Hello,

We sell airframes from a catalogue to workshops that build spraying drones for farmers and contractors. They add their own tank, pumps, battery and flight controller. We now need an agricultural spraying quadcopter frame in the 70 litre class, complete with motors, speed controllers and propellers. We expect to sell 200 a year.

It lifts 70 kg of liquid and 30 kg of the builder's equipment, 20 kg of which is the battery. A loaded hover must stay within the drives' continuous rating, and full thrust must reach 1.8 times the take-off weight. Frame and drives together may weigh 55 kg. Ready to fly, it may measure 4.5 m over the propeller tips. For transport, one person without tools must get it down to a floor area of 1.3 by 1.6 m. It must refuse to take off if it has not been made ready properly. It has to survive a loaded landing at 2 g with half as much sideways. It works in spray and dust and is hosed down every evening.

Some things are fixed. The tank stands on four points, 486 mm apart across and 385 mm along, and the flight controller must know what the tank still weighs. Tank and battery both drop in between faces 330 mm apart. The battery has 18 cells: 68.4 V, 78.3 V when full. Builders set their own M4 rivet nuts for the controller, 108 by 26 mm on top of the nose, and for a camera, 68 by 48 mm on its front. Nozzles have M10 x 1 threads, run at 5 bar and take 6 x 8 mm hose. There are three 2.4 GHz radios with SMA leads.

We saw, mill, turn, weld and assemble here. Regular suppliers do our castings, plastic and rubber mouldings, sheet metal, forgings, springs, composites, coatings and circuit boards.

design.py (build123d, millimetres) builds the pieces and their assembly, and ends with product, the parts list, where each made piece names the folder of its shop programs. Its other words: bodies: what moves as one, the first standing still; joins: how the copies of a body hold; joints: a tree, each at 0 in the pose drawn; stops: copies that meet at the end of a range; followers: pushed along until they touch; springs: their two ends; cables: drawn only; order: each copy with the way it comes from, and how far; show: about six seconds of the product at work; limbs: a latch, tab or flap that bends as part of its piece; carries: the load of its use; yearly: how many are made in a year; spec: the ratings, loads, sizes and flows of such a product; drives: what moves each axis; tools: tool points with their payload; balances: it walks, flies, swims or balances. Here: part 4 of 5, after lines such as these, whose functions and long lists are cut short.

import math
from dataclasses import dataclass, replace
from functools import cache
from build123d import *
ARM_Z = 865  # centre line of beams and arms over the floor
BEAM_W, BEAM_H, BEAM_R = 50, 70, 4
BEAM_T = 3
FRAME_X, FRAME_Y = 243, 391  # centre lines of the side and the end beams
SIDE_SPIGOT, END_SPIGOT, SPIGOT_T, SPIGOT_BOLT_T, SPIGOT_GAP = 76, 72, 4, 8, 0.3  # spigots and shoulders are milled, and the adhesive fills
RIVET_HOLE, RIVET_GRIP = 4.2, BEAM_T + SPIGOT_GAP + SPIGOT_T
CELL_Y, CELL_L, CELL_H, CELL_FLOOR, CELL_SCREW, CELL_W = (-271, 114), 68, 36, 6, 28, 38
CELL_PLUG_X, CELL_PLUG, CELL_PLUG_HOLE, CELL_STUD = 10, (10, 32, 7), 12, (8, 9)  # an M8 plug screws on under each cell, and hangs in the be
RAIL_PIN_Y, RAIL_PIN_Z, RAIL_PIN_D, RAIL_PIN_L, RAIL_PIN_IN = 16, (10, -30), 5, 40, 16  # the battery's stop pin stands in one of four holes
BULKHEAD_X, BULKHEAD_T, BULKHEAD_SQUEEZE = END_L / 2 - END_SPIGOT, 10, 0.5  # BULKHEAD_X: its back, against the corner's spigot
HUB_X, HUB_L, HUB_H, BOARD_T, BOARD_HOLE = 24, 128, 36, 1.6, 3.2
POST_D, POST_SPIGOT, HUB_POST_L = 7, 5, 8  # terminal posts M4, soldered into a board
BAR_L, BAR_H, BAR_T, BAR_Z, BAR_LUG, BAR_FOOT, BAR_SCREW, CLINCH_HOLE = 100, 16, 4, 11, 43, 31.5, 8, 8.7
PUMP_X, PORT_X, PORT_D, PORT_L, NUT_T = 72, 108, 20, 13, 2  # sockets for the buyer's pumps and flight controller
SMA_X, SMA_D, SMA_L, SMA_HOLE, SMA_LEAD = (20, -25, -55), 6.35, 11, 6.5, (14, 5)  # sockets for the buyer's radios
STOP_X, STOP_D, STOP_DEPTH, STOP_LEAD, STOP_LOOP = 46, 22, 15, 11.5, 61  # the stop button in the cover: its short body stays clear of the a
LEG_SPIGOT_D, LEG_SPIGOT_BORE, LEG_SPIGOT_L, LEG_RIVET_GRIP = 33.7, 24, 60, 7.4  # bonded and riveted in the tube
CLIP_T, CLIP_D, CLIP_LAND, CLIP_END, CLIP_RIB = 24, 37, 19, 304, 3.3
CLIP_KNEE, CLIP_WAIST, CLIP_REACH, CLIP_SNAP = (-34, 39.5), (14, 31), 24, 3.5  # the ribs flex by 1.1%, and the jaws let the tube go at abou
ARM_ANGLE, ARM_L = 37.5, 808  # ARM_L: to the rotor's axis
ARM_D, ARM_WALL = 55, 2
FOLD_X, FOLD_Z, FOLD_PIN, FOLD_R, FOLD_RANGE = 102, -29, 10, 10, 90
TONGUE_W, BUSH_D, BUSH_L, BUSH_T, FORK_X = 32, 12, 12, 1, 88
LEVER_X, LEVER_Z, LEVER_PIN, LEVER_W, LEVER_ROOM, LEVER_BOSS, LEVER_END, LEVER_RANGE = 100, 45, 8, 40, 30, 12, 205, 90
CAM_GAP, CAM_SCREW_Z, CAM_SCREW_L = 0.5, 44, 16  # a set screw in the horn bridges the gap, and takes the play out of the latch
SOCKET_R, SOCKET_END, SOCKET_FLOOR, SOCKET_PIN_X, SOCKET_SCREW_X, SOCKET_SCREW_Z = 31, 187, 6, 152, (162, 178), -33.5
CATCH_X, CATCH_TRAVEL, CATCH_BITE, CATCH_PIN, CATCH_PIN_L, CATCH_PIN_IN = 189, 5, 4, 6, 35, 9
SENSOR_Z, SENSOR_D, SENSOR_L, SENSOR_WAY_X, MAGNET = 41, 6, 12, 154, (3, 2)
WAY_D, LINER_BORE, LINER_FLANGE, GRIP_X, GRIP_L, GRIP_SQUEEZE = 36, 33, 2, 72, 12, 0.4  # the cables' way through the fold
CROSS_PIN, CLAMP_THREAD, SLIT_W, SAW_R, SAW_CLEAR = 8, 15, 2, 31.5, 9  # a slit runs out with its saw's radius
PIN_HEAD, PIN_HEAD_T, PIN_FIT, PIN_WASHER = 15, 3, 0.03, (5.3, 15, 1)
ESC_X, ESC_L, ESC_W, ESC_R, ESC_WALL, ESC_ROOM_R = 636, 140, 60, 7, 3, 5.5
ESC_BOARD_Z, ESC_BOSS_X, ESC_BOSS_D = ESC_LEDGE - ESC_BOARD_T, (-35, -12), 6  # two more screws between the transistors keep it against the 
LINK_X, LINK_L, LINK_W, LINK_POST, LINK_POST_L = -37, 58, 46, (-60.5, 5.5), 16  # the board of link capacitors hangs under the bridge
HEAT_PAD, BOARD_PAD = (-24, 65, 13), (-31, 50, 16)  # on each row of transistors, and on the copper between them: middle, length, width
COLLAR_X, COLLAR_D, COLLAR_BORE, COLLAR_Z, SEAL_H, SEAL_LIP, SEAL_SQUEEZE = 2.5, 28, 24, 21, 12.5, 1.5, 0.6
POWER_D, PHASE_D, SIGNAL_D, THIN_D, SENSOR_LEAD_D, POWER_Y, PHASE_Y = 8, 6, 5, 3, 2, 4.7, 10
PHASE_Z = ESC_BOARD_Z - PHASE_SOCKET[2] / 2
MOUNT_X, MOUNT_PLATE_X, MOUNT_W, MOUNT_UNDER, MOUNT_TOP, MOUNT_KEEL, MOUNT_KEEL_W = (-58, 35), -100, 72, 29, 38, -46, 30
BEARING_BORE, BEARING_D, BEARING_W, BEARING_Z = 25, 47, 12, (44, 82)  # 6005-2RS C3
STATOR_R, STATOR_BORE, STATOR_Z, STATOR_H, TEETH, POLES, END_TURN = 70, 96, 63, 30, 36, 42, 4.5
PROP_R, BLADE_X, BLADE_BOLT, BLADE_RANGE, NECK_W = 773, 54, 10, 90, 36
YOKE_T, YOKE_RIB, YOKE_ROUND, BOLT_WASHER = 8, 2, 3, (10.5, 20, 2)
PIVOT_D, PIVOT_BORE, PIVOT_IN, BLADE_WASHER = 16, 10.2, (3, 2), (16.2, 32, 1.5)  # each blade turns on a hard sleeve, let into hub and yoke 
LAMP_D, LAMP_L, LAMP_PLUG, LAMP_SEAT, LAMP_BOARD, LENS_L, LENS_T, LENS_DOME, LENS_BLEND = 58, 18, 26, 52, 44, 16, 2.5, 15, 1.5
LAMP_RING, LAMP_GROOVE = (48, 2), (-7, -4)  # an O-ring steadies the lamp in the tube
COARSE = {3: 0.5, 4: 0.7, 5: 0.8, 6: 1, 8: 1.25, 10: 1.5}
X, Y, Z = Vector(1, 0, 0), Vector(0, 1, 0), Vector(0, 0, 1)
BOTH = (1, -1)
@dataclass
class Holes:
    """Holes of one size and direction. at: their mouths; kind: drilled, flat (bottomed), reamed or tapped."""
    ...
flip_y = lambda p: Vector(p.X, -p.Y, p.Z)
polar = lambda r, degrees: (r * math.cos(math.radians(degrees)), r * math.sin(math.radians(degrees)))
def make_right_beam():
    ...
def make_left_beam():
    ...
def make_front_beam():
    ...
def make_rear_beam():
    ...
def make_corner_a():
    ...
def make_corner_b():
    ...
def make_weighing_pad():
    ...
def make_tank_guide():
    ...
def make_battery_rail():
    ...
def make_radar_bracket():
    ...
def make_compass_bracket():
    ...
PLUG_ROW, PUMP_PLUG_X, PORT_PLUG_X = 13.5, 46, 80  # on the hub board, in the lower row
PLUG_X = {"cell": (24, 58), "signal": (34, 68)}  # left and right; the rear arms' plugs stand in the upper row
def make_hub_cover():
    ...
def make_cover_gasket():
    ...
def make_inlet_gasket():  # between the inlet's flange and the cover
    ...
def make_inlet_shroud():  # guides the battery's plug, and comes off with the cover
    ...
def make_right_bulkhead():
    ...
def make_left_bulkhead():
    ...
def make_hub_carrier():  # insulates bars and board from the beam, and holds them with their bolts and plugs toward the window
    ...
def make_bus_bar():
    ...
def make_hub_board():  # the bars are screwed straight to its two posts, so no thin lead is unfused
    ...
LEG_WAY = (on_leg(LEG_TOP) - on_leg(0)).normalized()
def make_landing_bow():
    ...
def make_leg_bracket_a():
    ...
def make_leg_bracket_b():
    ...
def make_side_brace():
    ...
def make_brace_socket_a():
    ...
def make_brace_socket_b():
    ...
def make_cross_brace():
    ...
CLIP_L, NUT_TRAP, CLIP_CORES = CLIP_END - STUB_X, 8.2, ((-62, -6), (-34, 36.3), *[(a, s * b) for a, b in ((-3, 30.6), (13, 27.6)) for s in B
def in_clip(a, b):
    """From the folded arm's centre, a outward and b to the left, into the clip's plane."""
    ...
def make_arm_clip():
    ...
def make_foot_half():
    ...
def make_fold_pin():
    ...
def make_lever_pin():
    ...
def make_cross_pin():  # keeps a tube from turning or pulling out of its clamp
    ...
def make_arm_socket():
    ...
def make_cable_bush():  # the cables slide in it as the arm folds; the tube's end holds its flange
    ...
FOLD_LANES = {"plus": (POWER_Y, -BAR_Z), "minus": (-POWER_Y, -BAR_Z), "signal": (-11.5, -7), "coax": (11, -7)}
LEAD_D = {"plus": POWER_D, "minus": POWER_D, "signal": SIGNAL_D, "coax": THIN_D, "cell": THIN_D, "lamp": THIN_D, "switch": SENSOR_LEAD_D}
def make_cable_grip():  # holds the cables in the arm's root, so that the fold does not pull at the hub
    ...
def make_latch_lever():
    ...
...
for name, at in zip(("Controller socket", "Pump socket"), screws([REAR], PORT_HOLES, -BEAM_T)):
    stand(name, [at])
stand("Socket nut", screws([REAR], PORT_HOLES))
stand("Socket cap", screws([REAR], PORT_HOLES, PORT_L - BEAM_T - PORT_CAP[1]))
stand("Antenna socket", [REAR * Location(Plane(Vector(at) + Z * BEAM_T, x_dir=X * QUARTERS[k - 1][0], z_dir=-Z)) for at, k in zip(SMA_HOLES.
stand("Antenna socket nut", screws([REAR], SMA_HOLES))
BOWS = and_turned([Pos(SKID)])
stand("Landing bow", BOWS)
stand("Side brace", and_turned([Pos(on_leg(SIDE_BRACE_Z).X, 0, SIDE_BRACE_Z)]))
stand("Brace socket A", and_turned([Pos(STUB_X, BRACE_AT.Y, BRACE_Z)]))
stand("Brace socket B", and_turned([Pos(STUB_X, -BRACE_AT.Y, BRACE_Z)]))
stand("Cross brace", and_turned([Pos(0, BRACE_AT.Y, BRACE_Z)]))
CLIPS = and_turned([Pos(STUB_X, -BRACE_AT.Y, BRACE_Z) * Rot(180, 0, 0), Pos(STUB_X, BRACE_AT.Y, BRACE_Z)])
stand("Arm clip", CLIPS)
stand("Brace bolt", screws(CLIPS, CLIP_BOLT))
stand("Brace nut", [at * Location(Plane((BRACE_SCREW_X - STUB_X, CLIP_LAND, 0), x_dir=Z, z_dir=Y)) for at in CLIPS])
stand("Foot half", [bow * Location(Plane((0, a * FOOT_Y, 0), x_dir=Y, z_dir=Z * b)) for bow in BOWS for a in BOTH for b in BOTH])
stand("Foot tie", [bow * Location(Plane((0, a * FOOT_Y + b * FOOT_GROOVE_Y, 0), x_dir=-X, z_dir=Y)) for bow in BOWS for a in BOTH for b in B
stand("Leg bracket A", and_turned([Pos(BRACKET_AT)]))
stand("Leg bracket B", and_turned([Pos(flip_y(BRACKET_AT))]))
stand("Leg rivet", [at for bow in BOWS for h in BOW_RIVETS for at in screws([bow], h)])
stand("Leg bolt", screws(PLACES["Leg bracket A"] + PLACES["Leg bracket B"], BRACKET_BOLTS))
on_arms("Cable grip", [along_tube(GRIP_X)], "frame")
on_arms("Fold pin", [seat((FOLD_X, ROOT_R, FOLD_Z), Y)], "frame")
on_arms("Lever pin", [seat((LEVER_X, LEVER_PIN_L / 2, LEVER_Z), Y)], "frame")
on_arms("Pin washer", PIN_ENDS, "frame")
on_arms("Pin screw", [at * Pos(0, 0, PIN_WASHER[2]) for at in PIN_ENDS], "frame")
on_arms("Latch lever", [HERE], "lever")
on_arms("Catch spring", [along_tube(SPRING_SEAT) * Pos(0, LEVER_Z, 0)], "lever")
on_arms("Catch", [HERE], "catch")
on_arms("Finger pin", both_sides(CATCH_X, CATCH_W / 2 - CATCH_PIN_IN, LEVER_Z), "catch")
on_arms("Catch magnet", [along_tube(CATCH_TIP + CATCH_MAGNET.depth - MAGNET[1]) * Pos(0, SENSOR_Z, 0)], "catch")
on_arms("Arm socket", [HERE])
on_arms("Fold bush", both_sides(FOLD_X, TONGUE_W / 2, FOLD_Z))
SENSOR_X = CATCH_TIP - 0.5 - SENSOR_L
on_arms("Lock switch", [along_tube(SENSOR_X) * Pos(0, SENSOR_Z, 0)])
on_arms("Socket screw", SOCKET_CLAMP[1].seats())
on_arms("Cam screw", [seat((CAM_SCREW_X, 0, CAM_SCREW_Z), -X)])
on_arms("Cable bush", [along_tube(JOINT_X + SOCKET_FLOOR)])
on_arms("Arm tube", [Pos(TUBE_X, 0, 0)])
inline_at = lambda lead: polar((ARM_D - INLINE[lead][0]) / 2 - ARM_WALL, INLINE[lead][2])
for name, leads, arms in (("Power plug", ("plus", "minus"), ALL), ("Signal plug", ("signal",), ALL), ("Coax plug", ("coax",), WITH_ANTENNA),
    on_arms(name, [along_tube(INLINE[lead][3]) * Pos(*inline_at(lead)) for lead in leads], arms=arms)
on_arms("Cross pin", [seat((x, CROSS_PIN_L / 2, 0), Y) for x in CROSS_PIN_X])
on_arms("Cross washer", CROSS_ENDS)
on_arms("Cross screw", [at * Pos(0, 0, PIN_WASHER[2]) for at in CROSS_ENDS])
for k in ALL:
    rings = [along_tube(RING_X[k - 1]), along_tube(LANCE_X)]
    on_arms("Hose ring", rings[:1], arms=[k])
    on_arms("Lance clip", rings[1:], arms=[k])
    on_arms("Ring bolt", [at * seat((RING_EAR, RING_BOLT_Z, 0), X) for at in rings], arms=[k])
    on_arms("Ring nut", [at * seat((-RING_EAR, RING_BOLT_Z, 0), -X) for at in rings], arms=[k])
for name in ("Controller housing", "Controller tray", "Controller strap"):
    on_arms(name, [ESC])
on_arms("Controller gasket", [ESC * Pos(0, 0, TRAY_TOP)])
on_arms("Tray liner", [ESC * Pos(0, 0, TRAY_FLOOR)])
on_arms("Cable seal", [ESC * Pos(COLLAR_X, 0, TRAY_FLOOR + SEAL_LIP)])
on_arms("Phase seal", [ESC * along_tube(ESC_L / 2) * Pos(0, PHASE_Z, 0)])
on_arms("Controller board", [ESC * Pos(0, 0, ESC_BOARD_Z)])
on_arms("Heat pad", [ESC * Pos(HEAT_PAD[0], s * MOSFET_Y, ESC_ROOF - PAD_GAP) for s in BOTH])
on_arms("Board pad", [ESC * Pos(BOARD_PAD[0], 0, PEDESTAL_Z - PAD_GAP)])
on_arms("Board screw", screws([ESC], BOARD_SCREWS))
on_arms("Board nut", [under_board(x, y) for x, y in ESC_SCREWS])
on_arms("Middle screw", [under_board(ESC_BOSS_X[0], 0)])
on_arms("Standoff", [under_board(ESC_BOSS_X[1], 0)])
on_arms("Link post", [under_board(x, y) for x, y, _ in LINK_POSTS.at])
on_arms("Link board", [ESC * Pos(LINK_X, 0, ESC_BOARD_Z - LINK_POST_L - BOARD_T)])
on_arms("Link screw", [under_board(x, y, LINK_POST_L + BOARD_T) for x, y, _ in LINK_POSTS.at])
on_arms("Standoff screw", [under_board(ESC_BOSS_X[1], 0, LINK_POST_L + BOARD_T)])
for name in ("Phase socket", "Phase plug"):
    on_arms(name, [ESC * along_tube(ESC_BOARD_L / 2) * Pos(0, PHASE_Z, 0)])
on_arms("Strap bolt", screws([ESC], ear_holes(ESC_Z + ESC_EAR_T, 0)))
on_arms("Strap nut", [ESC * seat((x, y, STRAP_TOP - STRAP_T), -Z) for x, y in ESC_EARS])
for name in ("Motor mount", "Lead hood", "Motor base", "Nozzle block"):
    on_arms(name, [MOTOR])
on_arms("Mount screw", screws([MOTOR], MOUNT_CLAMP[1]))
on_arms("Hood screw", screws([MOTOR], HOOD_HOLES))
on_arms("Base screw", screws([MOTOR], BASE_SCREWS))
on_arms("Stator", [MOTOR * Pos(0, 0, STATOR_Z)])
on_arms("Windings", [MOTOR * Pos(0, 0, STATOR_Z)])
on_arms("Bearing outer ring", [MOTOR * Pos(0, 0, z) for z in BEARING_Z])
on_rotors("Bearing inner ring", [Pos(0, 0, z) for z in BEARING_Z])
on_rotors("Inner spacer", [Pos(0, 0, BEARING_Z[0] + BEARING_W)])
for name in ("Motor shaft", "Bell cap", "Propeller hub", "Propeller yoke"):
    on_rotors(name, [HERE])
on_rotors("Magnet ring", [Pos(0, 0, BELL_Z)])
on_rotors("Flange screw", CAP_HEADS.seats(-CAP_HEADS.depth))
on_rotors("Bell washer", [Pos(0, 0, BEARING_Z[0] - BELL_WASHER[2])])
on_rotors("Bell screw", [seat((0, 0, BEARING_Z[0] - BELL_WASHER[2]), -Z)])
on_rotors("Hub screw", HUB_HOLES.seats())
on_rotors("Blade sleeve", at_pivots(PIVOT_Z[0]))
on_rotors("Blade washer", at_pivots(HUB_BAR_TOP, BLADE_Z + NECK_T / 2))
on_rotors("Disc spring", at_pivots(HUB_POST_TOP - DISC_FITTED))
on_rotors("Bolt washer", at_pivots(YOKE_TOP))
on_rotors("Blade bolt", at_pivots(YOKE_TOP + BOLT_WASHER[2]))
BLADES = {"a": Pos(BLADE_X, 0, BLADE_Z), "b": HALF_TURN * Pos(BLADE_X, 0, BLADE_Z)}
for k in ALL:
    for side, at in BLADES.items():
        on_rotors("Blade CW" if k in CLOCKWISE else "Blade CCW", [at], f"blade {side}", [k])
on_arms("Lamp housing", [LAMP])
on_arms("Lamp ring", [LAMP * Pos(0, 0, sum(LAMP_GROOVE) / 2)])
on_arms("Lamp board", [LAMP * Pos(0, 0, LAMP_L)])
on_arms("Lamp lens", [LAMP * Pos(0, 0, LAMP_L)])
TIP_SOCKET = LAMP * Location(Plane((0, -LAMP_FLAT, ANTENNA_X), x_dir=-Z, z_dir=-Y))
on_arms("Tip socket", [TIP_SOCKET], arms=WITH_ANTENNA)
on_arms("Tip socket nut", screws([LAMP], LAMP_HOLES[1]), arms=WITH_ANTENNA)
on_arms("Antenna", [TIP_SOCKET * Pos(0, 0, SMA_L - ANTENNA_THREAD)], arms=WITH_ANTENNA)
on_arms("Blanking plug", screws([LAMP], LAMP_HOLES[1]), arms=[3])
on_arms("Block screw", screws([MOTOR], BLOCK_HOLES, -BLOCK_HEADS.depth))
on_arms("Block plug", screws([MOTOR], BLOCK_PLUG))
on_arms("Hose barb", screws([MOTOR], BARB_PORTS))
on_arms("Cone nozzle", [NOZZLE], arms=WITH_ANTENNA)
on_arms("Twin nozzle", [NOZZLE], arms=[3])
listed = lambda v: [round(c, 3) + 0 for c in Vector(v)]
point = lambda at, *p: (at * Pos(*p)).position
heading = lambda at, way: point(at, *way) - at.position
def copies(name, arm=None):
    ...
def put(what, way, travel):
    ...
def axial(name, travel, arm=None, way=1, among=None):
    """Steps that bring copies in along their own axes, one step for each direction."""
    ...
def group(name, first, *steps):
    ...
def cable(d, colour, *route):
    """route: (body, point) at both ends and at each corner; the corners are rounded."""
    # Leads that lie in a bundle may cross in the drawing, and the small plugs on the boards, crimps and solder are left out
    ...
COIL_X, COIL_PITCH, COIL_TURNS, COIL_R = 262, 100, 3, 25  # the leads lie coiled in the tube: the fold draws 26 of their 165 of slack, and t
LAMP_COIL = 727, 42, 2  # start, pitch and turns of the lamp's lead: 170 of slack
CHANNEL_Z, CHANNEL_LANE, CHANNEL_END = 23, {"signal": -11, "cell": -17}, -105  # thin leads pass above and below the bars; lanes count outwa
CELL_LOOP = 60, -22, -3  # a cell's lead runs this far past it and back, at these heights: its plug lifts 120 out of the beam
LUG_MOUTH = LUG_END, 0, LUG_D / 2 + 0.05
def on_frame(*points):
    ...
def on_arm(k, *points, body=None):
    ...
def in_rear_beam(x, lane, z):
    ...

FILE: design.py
def hub_lanes(k):
    """Lane and height at which each lead of arm k passes its bulkhead. On the right the pairs lie close, which leaves room for the board's plugs."""
    side, row = QUARTERS[k - 1]
    lane, high = INLET_BACK + LUG_T + row * LUG_MOUTH[2] + BEAM_T - BEAM_W / 2, BAR_Z if side < 0 else BAR_Z / 2
    lanes = {"plus": (lane, high), "minus": (lane, -high), "signal": (-11, row * 13), "cell": (-10, row * 20)}
    return {**lanes, "coax": (3 * row - 1, -20.5)} if k in WITH_ANTENNA else lanes


def into_root(k, lane, z, y):
    """From the rear beam, round its corner for a front arm, to where the lane meets the line y of arm k."""
    side = QUARTERS[k - 1][0]
    turn, way = in_rear_beam(side * (FRAME_X + lane), lane, z), -Y if k in FRONT_ARMS else X * side
    across = heading(ARMS[k - 1], Y)
    meet = turn + way * ((y - (turn - ARMS[k - 1].position).dot(across)) / way.dot(across))
    return on_frame(turn, meet) if k in FRONT_ARMS else on_frame(meet)


def through_fold(k, lane, z, lead):
    """Through the grip in the arm's root, across the joint, and under the cross pin to the lead's plug."""
    y, low = FOLD_LANES[lead]
    middle = max(-POWER_Y, min(y, POWER_Y))
    drop = on_arm(k, (GRIP_X - 35, middle, z), (GRIP_X - 9, y, low), body="frame") if (middle, z) != (y, low) else []
    return [*into_root(k, lane, z, middle), *drop, *on_arm(k, (GRIP_X + GRIP_L, y, low), body="frame"),
            *on_arm(k, (TUBE_X, y, low), (SOCKET_PIN_X + CROSS_PIN, y, low), (INLINE_X - 6, *inline_at(lead)), (INLINE_X, *inline_at(lead)))]


def coil(x, pitch, turns, angle):
    """The corners of a coil that starts at x, but for its two ends."""
    return [(x + n * pitch / 4, *polar(COIL_R, angle + 90 * n)) for n in range(1, 4 * turns)]


def at_plug(lead, *distances):
    """Points on the axis of a lead's plug, from its inner end."""
    return [(INLINE[lead][3] + x, *inline_at(lead)) for x in distances]


def coiled(lead):
    """From its plug along the tube."""
    _, length, angle, x = INLINE[lead]
    return [*at_plug(lead, length, COIL_X - x), *coil(COIL_X, COIL_PITCH, COIL_TURNS, angle), (COIL_X + COIL_TURNS * COIL_PITCH, *FOLD_LANES[lead])]


def from_hub_board(k, lead):
    """From its plug through the bulkhead."""
    (side, row), (lane, z), d = QUARTERS[k - 1], hub_lanes(k)[lead], LEAD_D[lead]
    plug = point(HUB_BOARD, PLUG_X[lead][side > 0] - HUB_X, -row * PLUG_ROW, BOARD_T)
    channel = [in_rear_beam(x, CHANNEL_LANE[lead], row * CHANNEL_Z) for x in (plug.X - 10 * d, CHANNEL_END)] if side < 0 else []
    return on_frame(plug, plug + Y * 6.5 * d, *channel, in_rear_beam(side * (BULKHEAD_X - 2 * BULKHEAD_T), lane, z))


def arm_cables(k):
    (side, row), lanes = QUARTERS[k - 1], hub_lanes(k)
    collar, end, switch_l, lamp_l, out = ESC_X + COLLAR_X, ARM_L + MOUNT_X[1], INLINE["switch"][1], INLINE["lamp"][1], []
    up_to_board = lambda lead, z: [(collar + SEAL_WAYS[lead][0][0], SEAL_WAYS[lead][0][1], level) for level in (z, ESC_BOARD_Z)]
    for pole, (colour, lead) in enumerate((("red", "plus"), ("black", "minus"))):
        lug = point(PLACES["Cable lug"][4 * pole + 2 * (side < 0) + (k in FRONT_ARMS)], *LUG_MOUTH)
        closer = [lug + X * 4, in_rear_beam(lug.X + 24, *lanes[lead])] if side > 0 else []
        out += [cable(POWER_D, colour, *on_frame(lug, *closer), *through_fold(k, *lanes[lead], lead)), cable(POWER_D, colour, *on_arm(k, *coiled(lead), *up_to_board(lead, -BAR_Z)))]
    out += [cable(SIGNAL_D, "grey", *from_hub_board(k, "signal"), *through_fold(k, *lanes["signal"], "signal")),
            cable(SIGNAL_D, "grey", *on_arm(k, *coiled("signal"), (collar - 40, 0, 2), *up_to_board("signal", 2))),
            cable(SENSOR_LEAD_D, "black", *on_arm(k, (SENSOR_X, 0, SENSOR_Z), (SENSOR_WAY_X, 0, SENSOR_Z), (SENSOR_WAY_X, 0, 10), (COIL_X, 0, 10), *coil(COIL_X, COIL_PITCH, COIL_TURNS, INLINE["switch"][2] - 90)[:-1],
                                                  *at_plug("switch", -10, 0))),
            cable(SENSOR_LEAD_D, "black", *on_arm(k, *at_plug("switch", switch_l, switch_l + 8), (collar - 5, -14, 8), *up_to_board("switch", 8))),
            cable(THIN_D, "black", *on_arm(k, *up_to_board("lamp", 8)[::-1], *at_plug("lamp", -8, 0))),
            cable(THIN_D, "black", *on_arm(k, *at_plug("lamp", lamp_l, LAMP_COIL[0] - INLINE["lamp"][3]), *coil(*LAMP_COIL, INLINE["lamp"][2]), (ARM_L + 8, 0, 10), (end - 10, 0, 10), (end + LAMP_L, 0, 0)))]
    (lane, z), y = lanes["cell"], CELL_Y[row > 0]
    beside = lambda across, back, high: (side * (FRAME_X + across), y + back, ARM_Z + high)
    (past, low, high), tail = CELL_LOOP, BEAM_H / 2 + CELL_PLUG_Z - CELL_PLUG[1]
    loop = [beside(CELL_PLUG_X, back, level) for back, level in ((110, z), (40, low), (-past, low), (-past, high), (0, high), (0, tail))]
    out.append(cable(THIN_D, "black", *from_hub_board(k, "cell"), *on_frame(in_rear_beam(side * (FRAME_X + lane), lane, z), beside(lane, 150, z), *loop)))
    for y in (-PHASE_Y, 0, PHASE_Y):
        out.append(cable(PHASE_D, "black", *on_arm(k, (ARM_L + PLUG_BACK, y, PHASE_Z), (ARM_L - 73, y, PHASE_Z), (ARM_L - 57, y, STATOR_Z - END_TURN - 1 - PHASE_D / 2))))
    if k in WITH_ANTENNA:
        mouth, tip = (point(at, SMA_LEAD[0], 0, -SMA_LEAD[1]) for at in (PLACES["Antenna socket"][WITH_ANTENNA.index(k)], TIP_SOCKET))
        lane, z = lanes["coax"]
        out += [cable(THIN_D, "black", *on_frame(mouth, mouth + X * side * 3, in_rear_beam(mouth.X + side * 18, lane, z), in_rear_beam(side * (BULKHEAD_X + 2), lane, z), in_rear_beam(side * (BULKHEAD_X + 12), lane, z + 3)),
                      *through_fold(k, lane, z + 3, "coax")),
                cable(THIN_D, "black", *on_arm(k, *coiled("coax"), (collar + 30, *FOLD_LANES["coax"]), (ARM_L - 10, 0, 0), (ARM_L + 8, 0, tip.Z), tuple(tip)))]
    return out


def hub_cables():
    def to_socket(d, colour, plug_x, socket_x):
        plug = point(HUB_BOARD, plug_x - HUB_X, PLUG_ROW, BOARD_T)
        return cable(d, colour, *on_frame(plug, plug + Y * 15, in_rear_beam(socket_x, 2, -9), in_rear_beam(socket_x, 0, BEAM_T - BEAM_H / 2 + 8.5)))
    plug, mouth = point(HUB_BOARD, STOP_X - HUB_X, -PLUG_ROW, BOARD_T), point(PLACES["Stop button"][0], STOP_D / 2, 0, -STOP_LEAD)
    over = Vector(plug.X, mouth.Y, plug.Z)
    stop = cable(SENSOR_LEAD_D, "black", *on_frame(plug, over, over + X * (STOP_LOOP + STOP_D / 2), mouth + X * STOP_LOOP, mouth))  # its loop lets the cover come off before it is unplugged
    return [stop, to_socket(4, "grey", PORT_PLUG_X, PORT_X), *[to_socket(THIN_D, colour, PUMP_PLUG_X + s * 2.5, PUMP_X + s * 4) for colour, s in zip(("red", "black"), BOTH)]]


def arm_joints(k):
    arm, side = ARMS[k - 1], listed(heading(ARMS[k - 1], Y))
    at = lambda *p: listed(point(arm, *p))
    out = [{"name": f"catch {k}", "type": "slide", "on": f"lever {k}", "moves": f"catch {k}", "at": at(CATCH_X, 0, LEVER_Z), "axis": listed(heading(arm, X)), "range": [0, CATCH_TRAVEL]},
           {"name": f"lever {k}", "type": "hinge", "on": "frame", "moves": f"lever {k}", "at": at(LEVER_X, 0, LEVER_Z), "axis": listed(-Vector(side)), "range": [0, LEVER_RANGE],
            "after": {f"catch {k}": CATCH_TRAVEL}, "holds_by": [f"Catch-{k}", f"Arm socket-{k}"]},
           {"name": f"fold {k}", "type": "hinge", "on": "frame", "moves": f"arm {k}", "at": at(FOLD_X, 0, FOLD_Z), "axis": side, "range": [0, FOLD_RANGE],
            "after": {f"catch {k}": CATCH_TRAVEL, f"lever {k}": LEVER_RANGE}, "holds_by": [f"Latch lever-{k}", f"Cam screw-{k}"]},  # spread; folded, the arm's clip holds it
           {"name": f"rotor {k}", "type": "hinge", "on": f"arm {k}", "moves": f"rotor {k}", "at": at(ARM_L, 0, BEARING_Z[1]), "axis": [0, 0, 1]}]
    out[:2] = out[1], out[0]
    for (side, place), washer, blade in zip(BLADES.items(), copies("Blade washer", k)[2:], blades_of(k)):
        out.append({"name": f"blade {side} {k}", "type": "hinge", "on": f"rotor {k}", "moves": f"blade {side} {k}", "at": listed((arm * MOTOR * SPINS[k - 1] * place).position), "axis": [0, 0, 1],
                    "range": [-BLADE_RANGE, BLADE_RANGE], "holds_by": [washer, blade]})  # at rest, under the disc spring; in flight the spin pulls it straight
    return out


corner_of = lambda k: (copies("Corner A", k) + copies("Corner B", k))[0]
blades_of = lambda k: copies("Blade CW", k) + copies("Blade CCW", k)


def arm_stops(k):
    socket, lever, pin = f"Arm socket-{k}", f"Latch lever-{k}", copies("Finger pin", k)[0]
    meets = [(f"fold {k}", 0, socket, corner_of(k)), (f"fold {k}", FOLD_RANGE, f"Arm tube-{k}", f"Arm clip-{k}"), (f"lever {k}", 0, lever, socket), (f"lever {k}", LEVER_RANGE, lever, corner_of(k)),
             (f"catch {k}", 0, pin, lever), (f"catch {k}", CATCH_TRAVEL, pin, lever),
             *[(f"blade {side} {k}", s * BLADE_RANGE, blade, f"Propeller hub-{k}") for side, blade in zip(BLADES, blades_of(k)) for s in BOTH]]
    return [{"joint": joint, "at": at, "between": [a, b]} for joint, at, a, b in meets]


def clip_jaws(k):
    """The two prongs of a clip spring apart as the folded arm snaps in."""
    for name, s in zip("ab", BOTH):
        middle = (ARM_D + CLIP_RIB) / 2
        root, tip = Vector(in_clip(*polar(middle, s * 122))), Vector(in_clip(CLIP_REACH, s * middle))
        low = root - (X if s > 0 else Y)
        yield {"name": f"jaw {name} {k}", "of": f"Arm clip-{k}", "box": [listed(low - Z * CLIP_T), listed(tip + Vector(4, 4, CLIP_T))],
               "at": listed(point(CLIPS[k - 1], *root)), "axis": listed(heading(CLIPS[k - 1], Z * s)), "range": [0, 7.5]}


def end_steps(end, arms):
    return group(f"{end.lower()} end", f"{end} beam-1", *[put(corner_of(k), X * QUARTERS[k - 1][0], END_SPIGOT + 5) for k in arms])


def bulkhead_step(name, side):
    """It goes in through the window lying flat, and is stood up round the leads against the corner's spigot."""
    foot = BEAM_H / 2 - BEAM_T
    return {"put": [name], "turn": {"at": listed(in_rear_beam(side * (BULKHEAD_X - BULKHEAD_T), 0, -foot)), "axis": listed(-Y * side), "angle": 90},
            "path": [listed(Z * (foot - BULKHEAD_T / 2)), listed(-X * side * 2 * BULKHEAD_T), listed(Y * (BEAM_W + 10))]}


def hub_steps():
    """The hub is built on the bench and screwed into the beam; then the leads are bolted and plugged on through the window, and the cover goes on."""
    bars = [group(f"bar {k + 1}", f"Bus bar-{k + 1}", put(copies("Lug nut")[2 * k:2 * k + 2], -Y, 5)) for k in range(2)]
    lugs = copies("Cable lug")
    return [*bars, group("inlet", "Battery inlet-1", put(["@bar 1", "@bar 2"], -Y, 10), *axial("Bar screw", 15)), group("hub board", "Hub board-1", put(copies("Hub post"), Y, 5)),
            group("hub", "Hub carrier-1", put("@hub board", Y, 12), *axial("Hub board screw", 12), put("@inlet", Y, 15), *axial("Post screw", 15), *axial("Foot screw", 15)),
            put("@hub", Y, BEAM_W), *axial("Carrier screw", 12), put(lugs[1::2], Y, 40), put(lugs[::2], Y, 30), *axial("Lug bolt", 40),
            put(["Cover gasket-1", "Inlet gasket-1"], Y, 60), group("cover", "Hub cover-1", put("Inlet shroud-1", Y, 5), *axial("Shroud screw", 12), put("Stop button-1", Y, STOP_DEPTH + 5), *axial("Stop nut", STOP_DEPTH)), put("@cover", Y, 55), *axial("Cover screw", 20)]


def bow_steps(k):
    out = X * BOTH[k - 1]
    down = Vector(-LEG_WAY.X * out.X, 0, -LEG_WAY.Z).normalized()
    feet, ties, rivets = (copies(name)[4 * k - 4:4 * k] for name in ("Foot half", "Foot tie", "Leg rivet"))
    clips = copies("Arm clip")[2 * k - 2:2 * k]
    return group(f"bow {k}", f"Landing bow-{k}", {"put": [f"Side brace-{k}"], "path": [listed(down * 150), listed(out * 50)]}, put([f"Brace socket A-{k}", f"Brace socket B-{k}"], -out, 30),
                 *[put(f"Leg bracket {hand}-{k}", heading(BOWS[k - 1], way), LEG_SPIGOT_L + 5) for hand, way in zip("AB", (LEG_WAY, flip_y(LEG_WAY)))], *axial("Leg rivet", 20, among=rivets),
                 put(clips, -out, CLIP_L + 5), *axial("Foot half", 30, among=feet), {"put": ties, "in_place": "tied"})


def arm_steps(k):
    one = lambda name: copies(name, k)
    out, side = heading(ARMS[k - 1], X), heading(ARMS[k - 1], Y)
    outer, inner, pins = one("Bearing outer ring"), one("Bearing inner ring"), one("Cross pin")
    tip = [{"put": one("Tip socket"), "path": [listed(Z * 15), listed(-out * (LAMP_PLUG + LAMP_L))]}, *axial("Tip socket nut", 10, k)] if k in WITH_ANTENNA else []
    return [
        group(f"socket {k}", f"Arm socket-{k}", *axial("Fold bush", BUSH_L, k), put(one("Cam screw"), -out, 30), put(one("Cable bush"), out, 75)),
        group(f"bridge {k}", f"Controller board-{k}", put(one("Link post") + one("Phase socket"), -Z, 5)),
        group(f"tray {k}", f"Controller tray-{k}", put(one("Tray liner"), Z, 8), put(one("Cable seal"), Z, 15), put(one("Controller gasket"), Z, 10)),
        # The controller is plugged and closed on the bench, with five leads hanging from its seal; those of lamp and switch are mated at the tube's hole, and fed back in
        group(f"controller {k}", f"Controller housing-{k}", put(one("Phase seal"), out, 5), put(one("Heat pad") + one("Board pad"), -Z, 30), put(f"@bridge {k}", -Z, 25),
              *axial("Middle screw", 30, k), *axial("Standoff", 30, k), *axial("Board screw", 30, k), *axial("Board nut", 25, k),
              put(one("Link board"), -Z, 20), *axial("Link screw", 12, k), *axial("Standoff screw", 12, k), put(f"@tray {k}", -Z, 10)),
        # The motor is built, run and balanced on the bench, and bolts on whole from below
        group(f"bell {k}", f"Bell cap-{k}", put(one("Motor shaft"), -Z, 10), *axial("Flange screw", 20, k), put(one("Magnet ring"), -Z, 60)),
        group(f"motor {k}", f"Motor base-{k}", put(one("Stator") + one("Windings"), Z, 45), put([outer[1], inner[1]], Z, 20), put(one("Inner spacer"), -Z, 50),
              put([outer[0], inner[0]], -Z, 20), put(f"@bell {k}", Z, 60), put(one("Bell washer"), -Z, 10), *axial("Bell screw", 30, k)),
        group(f"lamp {k}", f"Lamp housing-{k}", *tip, put(one("Lamp ring"), -out, LAMP_PLUG), put(one("Lamp board"), out, 5), put(one("Lamp lens"), out, 5)),
        group(f"nozzle {k}", f"Nozzle block-{k}", *axial("Block plug", 10, k), *axial("Hose barb", 10, k)),
        group(f"arm {k}", f"Arm tube-{k}", put(one("Hose ring"), -out, 260), put(one("Lance clip"), out, 300), *axial("Ring bolt", 70, k), *axial("Ring nut", 15, k),
              put(one("Switch plug") + one("Lamp plug"), out, 280), put(one("Power plug") + one("Signal plug") + one("Coax plug"), -out, 130), put(f"@socket {k}", -out, 75), put(one("Lock switch"), out, 30),
              put(one("Motor mount"), out, 140), put(f"@lamp {k}", out, LAMP_PLUG + 3), put(pins, side, 70), *axial("Cross washer", 5, k), *axial("Cross screw", 12, k),
              *axial("Socket screw", 50, k), *axial("Mount screw", 50, k),
              put(f"@controller {k}", Z, 15), put(one("Controller strap"), -Z, 60), *axial("Strap bolt", 30, k), *axial("Strap nut", 12, k),
              put(f"@motor {k}", Z, 10), *axial("Base screw", 25, k), {"put": one("Phase plug"), "path": [listed(out * 18.5), listed(side * 70)]},
              put(one("Lead hood"), Z, 40), *axial("Hood screw", 35, k), put(one("Antenna") + one("Blanking plug"), -Z, 12),
              put(f"@nozzle {k}", -Z, 10), *axial("Block screw", 30, k), put(one("Cone nozzle") + one("Twin nozzle"), -Z, 10)),
        put(one("Cable grip"), out, 45), put(f"@arm {k}", out, 30), put(one("Fold pin"), side, 65),
        group(f"catch {k}", f"Catch-{k}", put(one("Catch magnet"), -out, 15), put(one("Catch spring"), out, 20)),
        group(f"lever {k}", f"Latch lever-{k}", put(f"@catch {k}", -Z, 20), *axial("Finger pin", 20, k)),
        {"put": [f"@lever {k}"], "path": [listed(out * (CATCH_BITE + 1)), listed(Z * 40)]}, put(one("Lever pin"), side, 45), *axial("Pin washer", 5, k), *axial("Pin screw", 12, k)]


def propeller_steps(k):
    washers = copies("Blade washer", k)
    return [put(f"Propeller hub-{k}", Z, 15), *axial("Hub screw", 25, k), *axial("Blade sleeve", 25, k), put(washers[:2], Z, 20), put(blades_of(k), Z, 20), put(washers[2:], Z, 8),
            *axial("Disc spring", 8, k), put(f"Propeller yoke-{k}", Z, 10), *axial("Bolt washer", 5, k), *axial("Blade bolt", 45, k)]


if __name__ == "__main__":
    right_beam = make_right_beam()
    left_beam = make_left_beam()
    front_beam = make_front_beam()
    rear_beam = make_rear_beam()
    corner_a = make_corner_a()
    corner_b = make_corner_b()
    rivet = make_rivet(RIVET_GRIP)
    weighing_pad = make_weighing_pad()
    load_cell = make_load_cell()
    cell_plug = make_cell_plug()
    button_m4x10 = make_button_screw(4, 10)
    cap_m4x16 = make_cap_screw(4, 16)
    tank_guide = make_tank_guide()
    cap_m4x12 = make_cap_screw(4, 12)
    battery_rail = make_battery_rail()
    rivet_nut = make_rivet_nut()
    flush_nut = make_flush_nut()
    cap_m5x20 = make_cap_screw(5, 20)
    radar_bracket = make_radar_bracket()
    cap_m4x20 = make_cap_screw(4, 20)
    compass_bracket = make_compass_bracket()
    button_m4x16 = make_button_screw(4, 16)
    hose_saddle = make_hose_saddle()
    hose_hook = make_hose_hook()
    clip_rivet = make_rivet(CLIP_FOOT + BEAM_T)
    rail_pin = make_dowel(RAIL_PIN_D, RAIL_PIN_L)
    right_bulkhead = make_right_bulkhead()
    left_bulkhead = make_left_bulkhead()
    hub_carrier = make_hub_carrier()
    hub_board = make_hub_board()
    button_m3x8 = make_button_screw(3, 8)
    hub_post = make_post(HUB_POST_L)
    bus_bar = make_bus_bar()
    clinch_nut = make_clinch_nut()
    battery_inlet = make_battery_inlet()
    cap_m6x12 = make_cap_screw(6, 12)
    cap_m4x10 = make_cap_screw(4, 10)
    cable_lug = make_lug()
    sealed_nut = make_sealed_nut()
    cover_gasket = make_cover_gasket()
    inlet_gasket = make_inlet_gasket()
    hub_cover = make_hub_cover()
    inlet_shroud = make_inlet_shroud()
    stop_button = make_stop_button()
    stop_nut = make_panel_nut(STOP_D, 26)
    controller_socket = make_port(6, 1.5)
    pump_socket = make_port(2, 3)
    socket_nut = make_panel_nut(PORT_D, 23)
    socket_cap = make_socket_cap()
    antenna_socket = make_antenna_socket()
    antenna_socket_nut = make_panel_nut(SMA_D, 8)
    landing_bow = make_landing_bow()
    side_brace = make_side_brace()
    brace_socket_a = make_brace_socket_a()
    brace_socket_b = make_brace_socket_b()
    cross_brace = make_cross_brace()
    arm_clip = make_arm_clip()
    button_m5x45 = make_button_screw(5, 45)
    nut_m5 = make_lock_nut(5)
    foot_half = make_foot_half()
    foot_tie = make_foot_tie()
    leg_bracket_a = make_leg_bracket_a()
    leg_bracket_b = make_leg_bracket_b()
    leg_rivet = make_rivet(LEG_RIVET_GRIP)
    button_m6x20 = make_button_screw(6, 20)
    lock_switch = rod(SENSOR_D, SENSOR_L)
    cable_grip = make_cable_grip()
    fold_pin = make_fold_pin()
    lever_pin = make_lever_pin()
    pin_washer = sleeve(*PIN_WASHER)
    button_m5x10 = make_button_screw(5, 10)
    latch_lever = make_latch_lever()
    catch_spring = make_catch_spring()
    catch = make_catch()
    finger_pin = make_dowel(CATCH_PIN, CATCH_PIN_L)
    arm_socket = make_arm_socket()

    fold_bush = make_fold_bush()
    magnet = rod(*MAGNET)
    cap_m4x25 = make_cap_screw(4, 25)
    cam_screw = make_set_screw(8, CAM_SCREW_L)
    cable_bush = make_cable_bush()
    arm_tube = make_arm_tube()
    power_plug = make_inline_plug("plus")
    signal_plug = make_inline_plug("signal")
    coax_plug = make_inline_plug("coax")
    switch_plug = make_inline_plug("switch")
    lamp_plug = make_inline_plug("lamp")
    cross_pin = make_cross_pin()
    hose_ring = make_hose_ring()
    lance_clip = make_lance_clip()
    cap_m4x60 = make_cap_screw(4, 60)
    nut_m4 = make_lock_nut(4)
    controller_housing = make_controller_housing()
    controller_tray = make_controller_tray()
    controller_strap = make_controller_strap()
    controller_gasket = make_controller_gasket()
    tray_liner = make_tray_liner()
    cable_seal = make_cable_seal()
    phase_seal = make_phase_seal()
    controller_board = make_controller_board()
    heat_pad = make_heat_pad(*HEAT_PAD)
    board_pad = make_heat_pad(*BOARD_PAD, ESC_BOSS_X)
    button_m3x20 = make_button_screw(3, 20)
    nut_m3 = make_lock_nut(3)
    standoff = make_standoff()
    link_post = make_post(LINK_POST_L)
    link_board = make_link_board()
    button_m3x6 = make_button_screw(3, 6)
    phase_socket = make_phase_socket()
    phase_plug = make_phase_plug()
    motor_mount = make_motor_mount()
    lead_hood = make_lead_hood()
    motor_base = make_motor_base()
    nozzle_block = make_nozzle_block()
    cap_m5x25 = make_cap_screw(5, 25)
    cap_m4x30 = make_cap_screw(4, 30)
    cap_m5x10 = make_cap_screw(5, 10)
    stator = make_stator()
    windings = make_windings()
    bearing_outer_ring = sleeve(32.5, BEARING_D, BEARING_W)
    bearing_inner_ring = sleeve(BEARING_BORE, 32, BEARING_W)
    inner_spacer = make_inner_spacer()
    motor_shaft = make_motor_shaft()
    bell_cap = make_bell_cap()
    propeller_hub = make_propeller_hub()
    propeller_yoke = make_propeller_yoke()
    magnet_ring = make_magnet_ring()
    bell_washer = make_bell_washer()
    button_m10x25 = make_button_screw(10, 25)
    blade_sleeve = make_blade_sleeve()
    blade_washer = sleeve(*BLADE_WASHER)
    disc_spring = make_disc_spring()
    bolt_washer = sleeve(*BOLT_WASHER)
    button_m10x40 = make_button_screw(10, 40)
    blade_cw = make_blade_cw()
    blade_ccw = make_blade_ccw()
    lamp_housing = make_lamp_housing()
    lamp_ring = make_o_ring(*LAMP_RING)
    lamp_board = make_lamp_board()
    lamp_lens = make_lamp_lens()
    antenna = make_antenna()
    blanking_plug = make_blanking_plug()
    cap_m3x25 = make_cap_screw(3, 25)
    block_plug = make_set_screw(6, 6)
    hose_barb = make_hose_barb()
    cone_nozzle = make_cone_nozzle()
    twin_nozzle = make_twin_nozzle()
    assembly = Compound(children=[
        *[at * right_beam for at in PLACES["Right beam"]],  # Right beam
        *[at * left_beam for at in PLACES["Left beam"]],  # Left beam
        *[at * front_beam for at in PLACES["Front beam"]],  # Front beam
        *[at * rear_beam for at in PLACES["Rear beam"]],  # Rear beam
        *[at * corner_a for at in PLACES["Corner A"]],  # Corner A
        *[at * corner_b for at in PLACES["Corner B"]],  # Corner B
        *[at * rivet for at in PLACES["Corner rivet"]],  # Corner rivet
        *[at * rivet for at in PLACES["Front rivet"]],  # Front rivet
        *[at * rivet for at in PLACES["Rear rivet"]],  # Rear rivet
        *[at * rivet for at in PLACES["Side rivet"]],  # Side rivet
        *[at * weighing_pad for at in PLACES["Weighing pad"]],  # Weighing pad
        *[at * load_cell for at in PLACES["Load cell"]],  # Load cell
        *[at * cell_plug for at in PLACES["Cell plug"]],  # Cell plug
        *[at * button_m4x10 for at in PLACES["Cell screw"]],  # Cell screw
        *[at * cap_m4x16 for at in PLACES["Pad screw"]],  # Pad screw
        *[at * tank_guide for at in PLACES["Tank guide"]],  # Tank guide
        *[at * cap_m4x12 for at in PLACES["Guide screw"]],  # Guide screw
        *[at * battery_rail for at in PLACES["Battery rail"]],  # Battery rail
        *[at * rivet_nut for at in PLACES["Rivet nut"]],  # Rivet nut
        *[at * flush_nut for at in PLACES["Flush nut"]],  # Flush nut
        *[at * cap_m5x20 for at in PLACES["Rail screw"]],  # Rail screw
        *[at * radar_bracket for at in PLACES["Radar bracket"]],  # Radar bracket
        *[at * cap_m4x20 for at in PLACES["Radar screw"]],  # Radar screw
        *[at * compass_bracket for at in PLACES["Compass bracket"]],  # Compass bracket
        *[at * button_m4x16 for at in PLACES["Compass screw"]],  # Compass screw
        *[at * hose_saddle for at in PLACES["Hose saddle"]],  # Hose saddle
        *[at * hose_hook for at in PLACES["Hose hook"]],  # Hose hook
        *[at * clip_rivet for at in PLACES["Clip rivet"]],  # Clip rivet
        *[at * rail_pin for at in PLACES["Rail pin"]],  # Rail pin
        *[at * right_bulkhead for at in PLACES["Right bulkhead"]],  # Right bulkhead
        *[at * left_bulkhead for at in PLACES["Left bulkhead"]],  # Left bulkhead
        *[at * hub_carrier for at in PLACES["Hub carrier"]],  # Hub carrier
        *[at * button_m5x10 for at in PLACES["Carrier screw"]],  # Carrier screw
        *[at * hub_board for at in PLACES["Hub board"]],  # Hub board
        *[at * button_m3x8 for at in PLACES["Hub board screw"]],  # Hub board screw
        *[at * hub_post for at in PLACES["Hub post"]],  # Hub post
        *[at * bus_bar for at in PLACES["Bus bar"]],  # Bus bar
        *[at * clinch_nut for at in PLACES["Lug nut"]],  # Lug nut
        *[at * battery_inlet for at in PLACES["Battery inlet"]],  # Battery inlet
        *[at * cap_m6x12 for at in PLACES["Bar screw"]],  # Bar screw
        *[at * cap_m4x10 for at in PLACES["Post screw"]],  # Post screw
        *[at * cap_m4x12 for at in PLACES["Foot screw"]],  # Foot screw
        *[at * cable_lug for at in PLACES["Cable lug"]],  # Cable lug
        *[at * cap_m6x12 for at in PLACES["Lug bolt"]],  # Lug bolt
        *[at * sealed_nut for at in PLACES["Sealed nut"]],  # Sealed nut
        *[at * cover_gasket for at in PLACES["Cover gasket"]],  # Cover gasket
        *[at * inlet_gasket for at in PLACES["Inlet gasket"]],  # Inlet gasket
        *[at * hub_cover for at in PLACES["Hub cover"]],  # Hub cover
        *[at * inlet_shroud for at in PLACES["Inlet shroud"]],  # Inlet shroud
        *[at * button_m4x10 for at in PLACES["Shroud screw"]],  # Shroud screw
        *[at * stop_button for at in PLACES["Stop button"]],  # Stop button
        *[at * stop_nut for at in PLACES["Stop nut"]],  # Stop nut
        *[at * button_m4x16 for at in PLACES["Cover screw"]],  # Cover screw
        *[at * controller_socket for at in PLACES["Controller socket"]],  # Controller socket
        *[at * pump_socket for at in PLACES["Pump socket"]],  # Pump socket
        *[at * socket_nut for at in PLACES["Socket nut"]],  # Socket nut
        *[at * socket_cap for at in PLACES["Socket cap"]],  # Socket cap
        *[at * antenna_socket for at in PLACES["Antenna socket"]],  # Antenna socket
        *[at * antenna_socket_nut for at in PLACES["Antenna socket nut"]],  # Antenna socket nut
        *[at * landing_bow for at in PLACES["Landing bow"]],  # Landing bow
        *[at * side_brace for at in PLACES["Side brace"]],  # Side brace
        *[at * brace_socket_a for at in PLACES["Brace socket A"]],  # Brace socket A
        *[at * brace_socket_b for at in PLACES["Brace socket B"]],  # Brace socket B
        *[at * cross_brace for at in PLACES["Cross brace"]],  # Cross brace
        *[at * arm_clip for at in PLACES["Arm clip"]],  # Arm clip
        *[at * button_m5x45 for at in PLACES["Brace bolt"]],  # Brace bolt
        *[at * nut_m5 for at in PLACES["Brace nut"]],  # Brace nut
        *[at * foot_half for at in PLACES["Foot half"]],  # Foot half
        *[at * foot_tie for at in PLACES["Foot tie"]],  # Foot tie
        *[at * leg_bracket_a for at in PLACES["Leg bracket A"]],  # Leg bracket A
        *[at * leg_bracket_b for at in PLACES["Leg bracket B"]],  # Leg bracket B
        *[at * leg_rivet for at in PLACES["Leg rivet"]],  # Leg rivet
        *[at * button_m6x20 for at in PLACES["Leg bolt"]],  # Leg bolt
        *[at * lock_switch for at in PLACES["Lock switch"]],  # Lock switch
        *[at * cable_grip for at in PLACES["Cable grip"]],  # Cable grip
        *[at * fold_pin for at in PLACES["Fold pin"]],  # Fold pin
        *[at * lever_pin for at in PLACES["Lever pin"]],  # Lever pin
        *[at * pin_washer for at in PLACES["Pin washer"]],  # Pin washer
        *[at * button_m5x10 for at in PLACES["Pin screw"]],  # Pin screw
        *[at * latch_lever for at in PLACES["Latch lever"]],  # Latch lever
        *[at * catch_spring for at in PLACES["Catch spring"]],  # Catch spring
        *[at * catch for at in PLACES["Catch"]],  # Catch
        *[at * finger_pin for at in PLACES["Finger pin"]],  # Finger pin
        *[at * arm_socket for at in PLACES["Arm socket"]],  # Arm socket
        *[at * fold_bush for at in PLACES["Fold bush"]],  # Fold bush
        *[at * magnet for at in PLACES["Catch magnet"]],  # Catch magnet
        *[at * cap_m4x25 for at in PLACES["Socket screw"]],  # Socket screw
        *[at * cam_screw for at in PLACES["Cam screw"]],  # Cam screw
        *[at * cable_bush for at in PLACES["Cable bush"]],  # Cable bush
        *[at * arm_tube for at in PLACES["Arm tube"]],  # Arm tube
        *[at * power_plug for at in PLACES["Power plug"]],  # Power plug
        *[at * signal_plug for at in PLACES["Signal plug"]],  # Signal plug
        *[at * coax_plug for at in PLACES["Coax plug"]],  # Coax plug
        *[at * switch_plug for at in PLACES["Switch plug"]],  # Switch plug
        *[at * lamp_plug for at in PLACES["Lamp plug"]],  # Lamp plug
        *[at * cross_pin for at in PLACES["Cross pin"]],  # Cross pin
        *[at * pin_washer for at in PLACES["Cross washer"]],  # Cross washer
        *[at * button_m5x10 for at in PLACES["Cross screw"]],  # Cross screw
        *[at * hose_ring for at in PLACES["Hose ring"]],  # Hose ring
        *[at * lance_clip for at in PLACES["Lance clip"]],  # Lance clip
        *[at * cap_m4x60 for at in PLACES["Ring bolt"]],  # Ring bolt
        *[at * nut_m4 for at in PLACES["Ring nut"]],  # Ring nut
        *[at * controller_housing for at in PLACES["Controller housing"]],  # Controller housing
        *[at * controller_tray for at in PLACES["Controller tray"]],  # Controller tray
        *[at * controller_strap for at in PLACES["Controller strap"]],  # Controller strap
        *[at * controller_gasket for at in PLACES["Controller gasket"]],  # Controller gasket
        *[at * tray_liner for at in PLACES["Tray liner"]],  # Tray liner
        *[at * cable_seal for at in PLACES["Cable seal"]],  # Cable seal
        *[at * phase_seal for at in PLACES["Phase seal"]],  # Phase seal
        *[at * controller_board for at in PLACES["Controller board"]],  # Controller board
        *[at * heat_pad for at in PLACES["Heat pad"]],  # Heat pad
        *[at * board_pad for at in PLACES["Board pad"]],  # Board pad
        *[at * button_m3x20 for at in PLACES["Board screw"]],  # Board screw
        *[at * nut_m3 for at in PLACES["Board nut"]],  # Board nut
        *[at * button_m3x8 for at in PLACES["Middle screw"]],  # Middle screw
        *[at * standoff for at in PLACES["Standoff"]],  # Standoff
        *[at * link_post for at in PLACES["Link post"]],  # Link post
        *[at * link_board for at in PLACES["Link board"]],  # Link board
        *[at * button_m4x10 for at in PLACES["Link screw"]],  # Link screw
        *[at * button_m3x6 for at in PLACES["Standoff screw"]],  # Standoff screw
        *[at * phase_socket for at in PLACES["Phase socket"]],  # Phase socket
        *[at * phase_plug for at in PLACES["Phase plug"]],  # Phase plug
        *[at * cap_m4x20 for at in PLACES["Strap bolt"]],  # Strap bolt
        *[at * nut_m4 for at in PLACES["Strap nut"]],  # Strap nut
        *[at * motor_mount for at in PLACES["Motor mount"]],  # Motor mount
        *[at * lead_hood for at in PLACES["Lead hood"]],  # Lead hood
        *[at * motor_base for at in PLACES["Motor base"]],  # Motor base
        *[at * nozzle_block for at in PLACES["Nozzle block"]],  # Nozzle block
        *[at * cap_m5x25 for at in PLACES["Mount screw"]],  # Mount screw
        *[at * cap_m4x30 for at in PLACES["Hood screw"]],  # Hood screw
        *[at * cap_m5x20 for at in PLACES["Base screw"]],  # Base screw
        *[at * stator for at in PLACES["Stator"]],  # Stator
        *[at * windings for at in PLACES["Windings"]],  # Windings
        *[at * bearing_outer_ring for at in PLACES["Bearing outer ring"]],  # Bearing outer ring
        *[at * bearing_inner_ring for at in PLACES["Bearing inner ring"]],  # Bearing inner ring
        *[at * inner_spacer for at in PLACES["Inner spacer"]],  # Inner spacer
        *[at * motor_shaft for at in PLACES["Motor shaft"]],  # Motor shaft
        *[at * bell_cap for at in PLACES["Bell cap"]],  # Bell cap
        *[at * propeller_hub for at in PLACES["Propeller hub"]],  # Propeller hub
        *[at * propeller_yoke for at in PLACES["Propeller yoke"]],  # Propeller yoke
        *[at * magnet_ring for at in PLACES["Magnet ring"]],  # Magnet ring
        *[at * cap_m5x10 for at in PLACES["Flange screw"]],  # Flange screw
        *[at * bell_washer for at in PLACES["Bell washer"]],  # Bell washer
        *[at * button_m10x25 for at in PLACES["Bell screw"]],  # Bell screw
        *[at * cap_m5x25 for at in PLACES["Hub screw"]],  # Hub screw
        *[at * blade_sleeve for at in PLACES["Blade sleeve"]],  # Blade sleeve
        *[at * blade_washer for at in PLACES["Blade washer"]],  # Blade washer
        *[at * disc_spring for at in PLACES["Disc spring"]],  # Disc spring
        *[at * bolt_washer for at in PLACES["Bolt washer"]],  # Bolt washer
        *[at * button_m10x40 for at in PLACES["Blade bolt"]],  # Blade bolt
        *[at * blade_cw for at in PLACES["Blade CW"]],  # Blade CW
        *[at * blade_ccw for at in PLACES["Blade CCW"]],  # Blade CCW
        *[at * lamp_housing for at in PLACES["Lamp housing"]],  # Lamp housing
        *[at * lamp_ring for at in PLACES["Lamp ring"]],  # Lamp ring
        *[at * lamp_board for at in PLACES["Lamp board"]],  # Lamp board
        *[at * lamp_lens for at in PLACES["Lamp lens"]],  # Lamp lens
        *[at * antenna_socket for at in PLACES["Tip socket"]],  # Tip socket
        *[at * antenna_socket_nut for at in PLACES["Tip socket nut"]],  # Tip socket nut
        *[at * antenna for at in PLACES["Antenna"]],  # Antenna
        *[at * blanking_plug for at in PLACES["Blanking plug"]],  # Blanking plug
        *[at * cap_m3x25 for at in PLACES["Block screw"]],  # Block screw
        *[at * block_plug for at in PLACES["Block plug"]],  # Block plug
        *[at * hose_barb for at in PLACES["Hose barb"]],  # Hose barb
        *[at * cone_nozzle for at in PLACES["Cone nozzle"]],  # Cone nozzle
        *[at * twin_nozzle for at in PLACES["Twin nozzle"]],  # Twin nozzle
    ])


def made(name, material, finish, **more):
    return {name: {"folder": name.lower().replace(" ", "_"), "material": material, "finish": finish, **more}}


def threads(*groups):
    return [{"male": False, "d": h.d, "pitch": h.pitch, "from": listed(p), "to": listed(Vector(p) + h.along * h.depth)} for h in groups for p in h.at]


def stud(d, pitch, start, end, x=0):
    return [{"male": True, "d": d, "pitch": pitch, "from": [x, 0, start], "to": [x, 0, end]}]


def bore_thread(d, pitch, length):
    return [{"male": False, "d": d, "pitch": pitch, "from": [0, 0, 0], "to": [0, 0, length]}]


def unit(bought, material, finish, grams, **more):
    return {"bought": bought, "material": material, "finish": finish, "grams": grams, **more}


def panel_nut(bought, d, pitch, grams):
    return unit(bought, "brass, nickel plated", "nickel", grams, threads=bore_thread(d, pitch, NUT_T))


def sealing_screw(m, length, grams):
    return unit(f"sealing screw M{m} x {length}, button head with O-ring, stainless", "stainless steel 304", "blackened steel", grams, threads=stud(m, COARSE[m], 0, -length))


def post(length, grams):
    return unit(f"solder terminal post M4, {POST_D} x {length}, tinned, 60 A", "brass, tinned", "tin", grams, threads=threads(Holes("screw", [(0, 0, length)], -Z, 4, length + 1.4)))


black = lambda standard: {"bought": standard, "material": "stainless steel 304", "finish": "blackened steel"}
bright = lambda standard: {"bought": standard, "finish": "stainless steel"}
every = lambda joint, value: {f"{joint} {k}": value for k in ALL}
T6, HARD, BOX, NYLON, STAINLESS = "aluminium 6061-T6", "aluminium 7075-T6", "aluminium 6063-T6", "PA6-GF30", "stainless steel 303"
PIN_STEEL = "stainless steel 420"  # hardened and tempered
GREY, GEAR_GREY, PLASTIC, CARBON = "#545454 paint", "#5a5a5a paint", "#333333 plastic", "#3a3a3a plastic"
DARK, SLATE = "#303030 anodised aluminium", "#444444 anodised aluminium"
RIVET = unit("sealed blind rivet 4 x 14.5, dome, grip 6.5-8, aluminium", "aluminium AlMg3.5", "#404040 paint", 1, set=True)
PIN_WASHERS = unit("large or penny washer ISO7093 M5, 15 x 1, stainless", "stainless steel 304", "stainless steel", 1.2)
STATOR = "wound stator 140 x 30, 36 teeth, 45 rpm/V, 68 V, 5.3 kW, 132 A rated, 245 A peak, for a frameless brushless outrunner motor"
PORT, PUMP_PORT = (unit(f"sealed circular panel socket, M20, {contacts} female contacts, finger-proof, keyed, {rating}", "PA66 with brass contacts", "black plastic", 12, threads=stud(PORT_D, 1, 0, PORT_L))
                   for contacts, rating in ((6, "5 A"), (2, "100 V 20 A")))
SMA_PITCH = 0.706  # 1/4-36
SMA = unit("SMA bulkhead socket, angled, sealed, 50 ohm", "brass, gold plated", "brass", 6, threads=stud(SMA_D, SMA_PITCH, 0, SMA_L))
SMA_NUT = panel_nut("panel nut 1/4-36", SMA_D, SMA_PITCH, 0.4)
MOTOR_PLUG = "motor connector, 3 poles, keyed, 6 mm contacts, 150 A, 250 A for 10 s"
FULL_SPEED, THRUST = 2400, 760  # rpm, and newtons from one rotor, which then takes 50 N m; at 1800 rpm it gives 430 N and takes the rated 28 N m
TURNS = {f"rotor {k}": -1 if k in CLOCKWISE else 1 for k in ALL}
BLADES_IN = {f"blade {side} {k}": s * 85 * (1 if k in (1, 2) else -1) for k in ALL for side, s in zip(BLADES, BOTH)}

product = {
    "name": "Agricultural spraying quadcopter frame, 70 litre class",
    "yearly": 200,
    "pieces": {
        # Screws without a lock nut go in with thread locker; the water fittings, the block's plug, and the rear beam's rivet nuts and sockets with sealant; the foam is closed-cell EPDM
        **made("Right beam", BOX, GREY), **made("Left beam", BOX, GREY), **made("Front beam", BOX, GREY), **made("Rear beam", BOX, GREY),
        **made("Corner A", "aluminium A356", GREY), **made("Corner B", "aluminium A356", GREY),  # heat treated to T6
        **made("Weighing pad", T6, DARK), **made("Tank guide", NYLON, PLASTIC), **made("Battery rail", "acetal (POM)", PLASTIC), **made("Radar bracket", HARD, DARK),
        **made("Compass bracket", T6, "aluminium"), **made("Hub cover", "aluminium 5052-H32", GREY),
        **made("Bus bar", "copper", "tin"), **made("Hub board", "FR4", "green"), **made("Hub carrier", "phenolic laminate", "#6a4a2a plastic"), **made("Inlet shroud", "acetal (POM)", "#d8d8d8 plastic"),
        **made("Cover gasket", "foam", "black rubber"), **made("Inlet gasket", "foam", "black rubber"), **made("Right bulkhead", "rubber EPDM", "black rubber"), **made("Left bulkhead", "rubber EPDM", "black rubber"),
        # The gear is bent and welded in T4, then aged to T6
        **made("Landing bow", T6, GEAR_GREY), **made("Side brace", T6, GEAR_GREY), **made("Brace socket A", T6, GEAR_GREY), **made("Brace socket B", T6, GEAR_GREY),
        **made("Cross brace", T6, GEAR_GREY), **made("Arm clip", "PA6", "#6a6a6a plastic"), **made("Foot half", "rubber EPDM", "black rubber"),
        **made("Leg bracket A", T6, SLATE), **made("Leg bracket B", T6, SLATE),
        **made("Fold pin", PIN_STEEL, "stainless steel"), **made("Lever pin", PIN_STEEL, "stainless steel"), **made("Cross pin", STAINLESS, "stainless steel"),
        **made("Latch lever", HARD, DARK), **made("Catch", "acetal (POM)", PLASTIC), **made("Catch spring", "stainless steel 304", "stainless steel"), **made("Arm socket", HARD, SLATE),
        **made("Cable bush", "acetal (POM)", PLASTIC), **made("Cable grip", "rubber EPDM", "black rubber"), **made("Hose ring", NYLON, PLASTIC), **made("Lance clip", NYLON, PLASTIC),
        **made("Controller housing", T6, DARK), **made("Controller tray", T6, DARK), **made("Controller strap", "aluminium 5052-H32", DARK),
        **made("Controller gasket", "foam", "black rubber"), **made("Cable seal", "rubber EPDM", "black rubber"), **made("Phase seal", "rubber EPDM", "black rubber"),
        **made("Controller board", "FR4", "green"), **made("Link board", "FR4", "green"), **made("Tray liner", "PC V0", "black plastic"),
        **made("Motor mount", T6, DARK), **made("Lead hood", T6, DARK), **made("Motor base", T6, DARK), **made("Nozzle block", T6, DARK),
        **made("Inner spacer", STAINLESS, "stainless steel"), **made("Motor shaft", PIN_STEEL, "stainless steel"), **made("Bell cap", T6, SLATE),
        **made("Bell washer", PIN_STEEL, "stainless steel"), **made("Blade sleeve", PIN_STEEL, "stainless steel"), **made("Propeller hub", HARD, DARK), **made("Propeller yoke", HARD, DARK),
        **made("Lamp housing", T6, DARK), **made("Lamp board", "FR4", "white"), **made("Lamp lens", "PC", "clear"),
        "Corner rivet": RIVET, "Front rivet": RIVET, "Rear rivet": RIVET, "Side rivet": RIVET, "Clip rivet": RIVET, "Leg rivet": RIVET,
        "Cell screw": black("ISO7380 M4x10"), "Pad screw": black("ISO4762 M4x16"), "Guide screw": black("ISO4762 M4x12"), "Rail screw": black("ISO4762 M5x20"),
        "Radar screw": bright("ISO4762 M4x20"), "Compass screw": bright("ISO7380 M4x16"), "Cover screw": black("ISO7380 M4x16"),
        "Bar screw": bright("ISO4762 M6x12"), "Lug bolt": bright("ISO4762 M6x12"), "Lug nut": bright("CLINCH M6"), "Post screw": bright("ISO4762 M4x10"), "Foot screw": bright("ISO4762 M4x12"),
        "Rail pin": bright("ISO2338 5x40"), "Hub board screw": bright("ISO7380 M3x8"), "Brace bolt": bright("ISO7380 M5x45"), "Brace nut": black("ISO7040 M5"),
        "Leg bolt": black("ISO7380 M6x20"), "Pin screw": bright("ISO7380 M5x10"), "Cross screw": bright("ISO7380 M5x10"), "Pin washer": PIN_WASHERS, "Cross washer": PIN_WASHERS,
        "Finger pin": bright("ISO2338 6x35"), "Catch magnet": {"bought": "MAGNET 3x2"}, "Socket screw": bright("ISO4762 M4x25"), "Cam screw": bright("ISO4026 M8x16"),
        "Ring bolt": bright("ISO4762 M4x60"), "Ring nut": bright("ISO10511 M4"), "Strap bolt": black("ISO4762 M4x20"), "Strap nut": black("ISO10511 M4"),
        "Board nut": bright("ISO10511 M3"), "Middle screw": bright("ISO7380 M3x8"), "Link screw": bright("ISO7380 M4x10"), "Standoff screw": bright("ISO7380 M3x6"),
        "Mount screw": black("ISO4762 M5x25"), "Hood screw": black("ISO4762 M4x30"), "Bell screw": black("ISO7380 M10x25"),  # the bell screw is tightened to 25 N m, and carries only thrust
        "Base screw": black("ISO4762 M5x20"), "Flange screw": black("ISO4762 M5x10"), "Hub screw": black("ISO4762 M5x25"),  # class 80, tightened to 6 N m
        "Block screw": bright("ISO4762 M3x25"), "Block plug": bright("ISO4026 M6x6"),
        "Bearing outer ring": {"bought": "BEARING 6005"}, "Bearing inner ring": {"bought": "BEARING 6005"}, "Lamp ring": {"bought": "ORING 48x2"},  # bearings sealed and of wide clearance (2RS C3), ring of EPDM
        "Blade bolt": {"bought": "ISO7380 M10x40", "material": "alloy steel 10.9", "finish": "zinc steel"}, "Bolt washer": bright("ISO7089 M10"),  # zinc flake; tightened to 35 N m
        "Blade washer": unit("thrust washer 16 x 32 x 1.5, steel-backed bearing polymer", "mild steel strip with acetal lining", "tin-plated steel", 5.5),
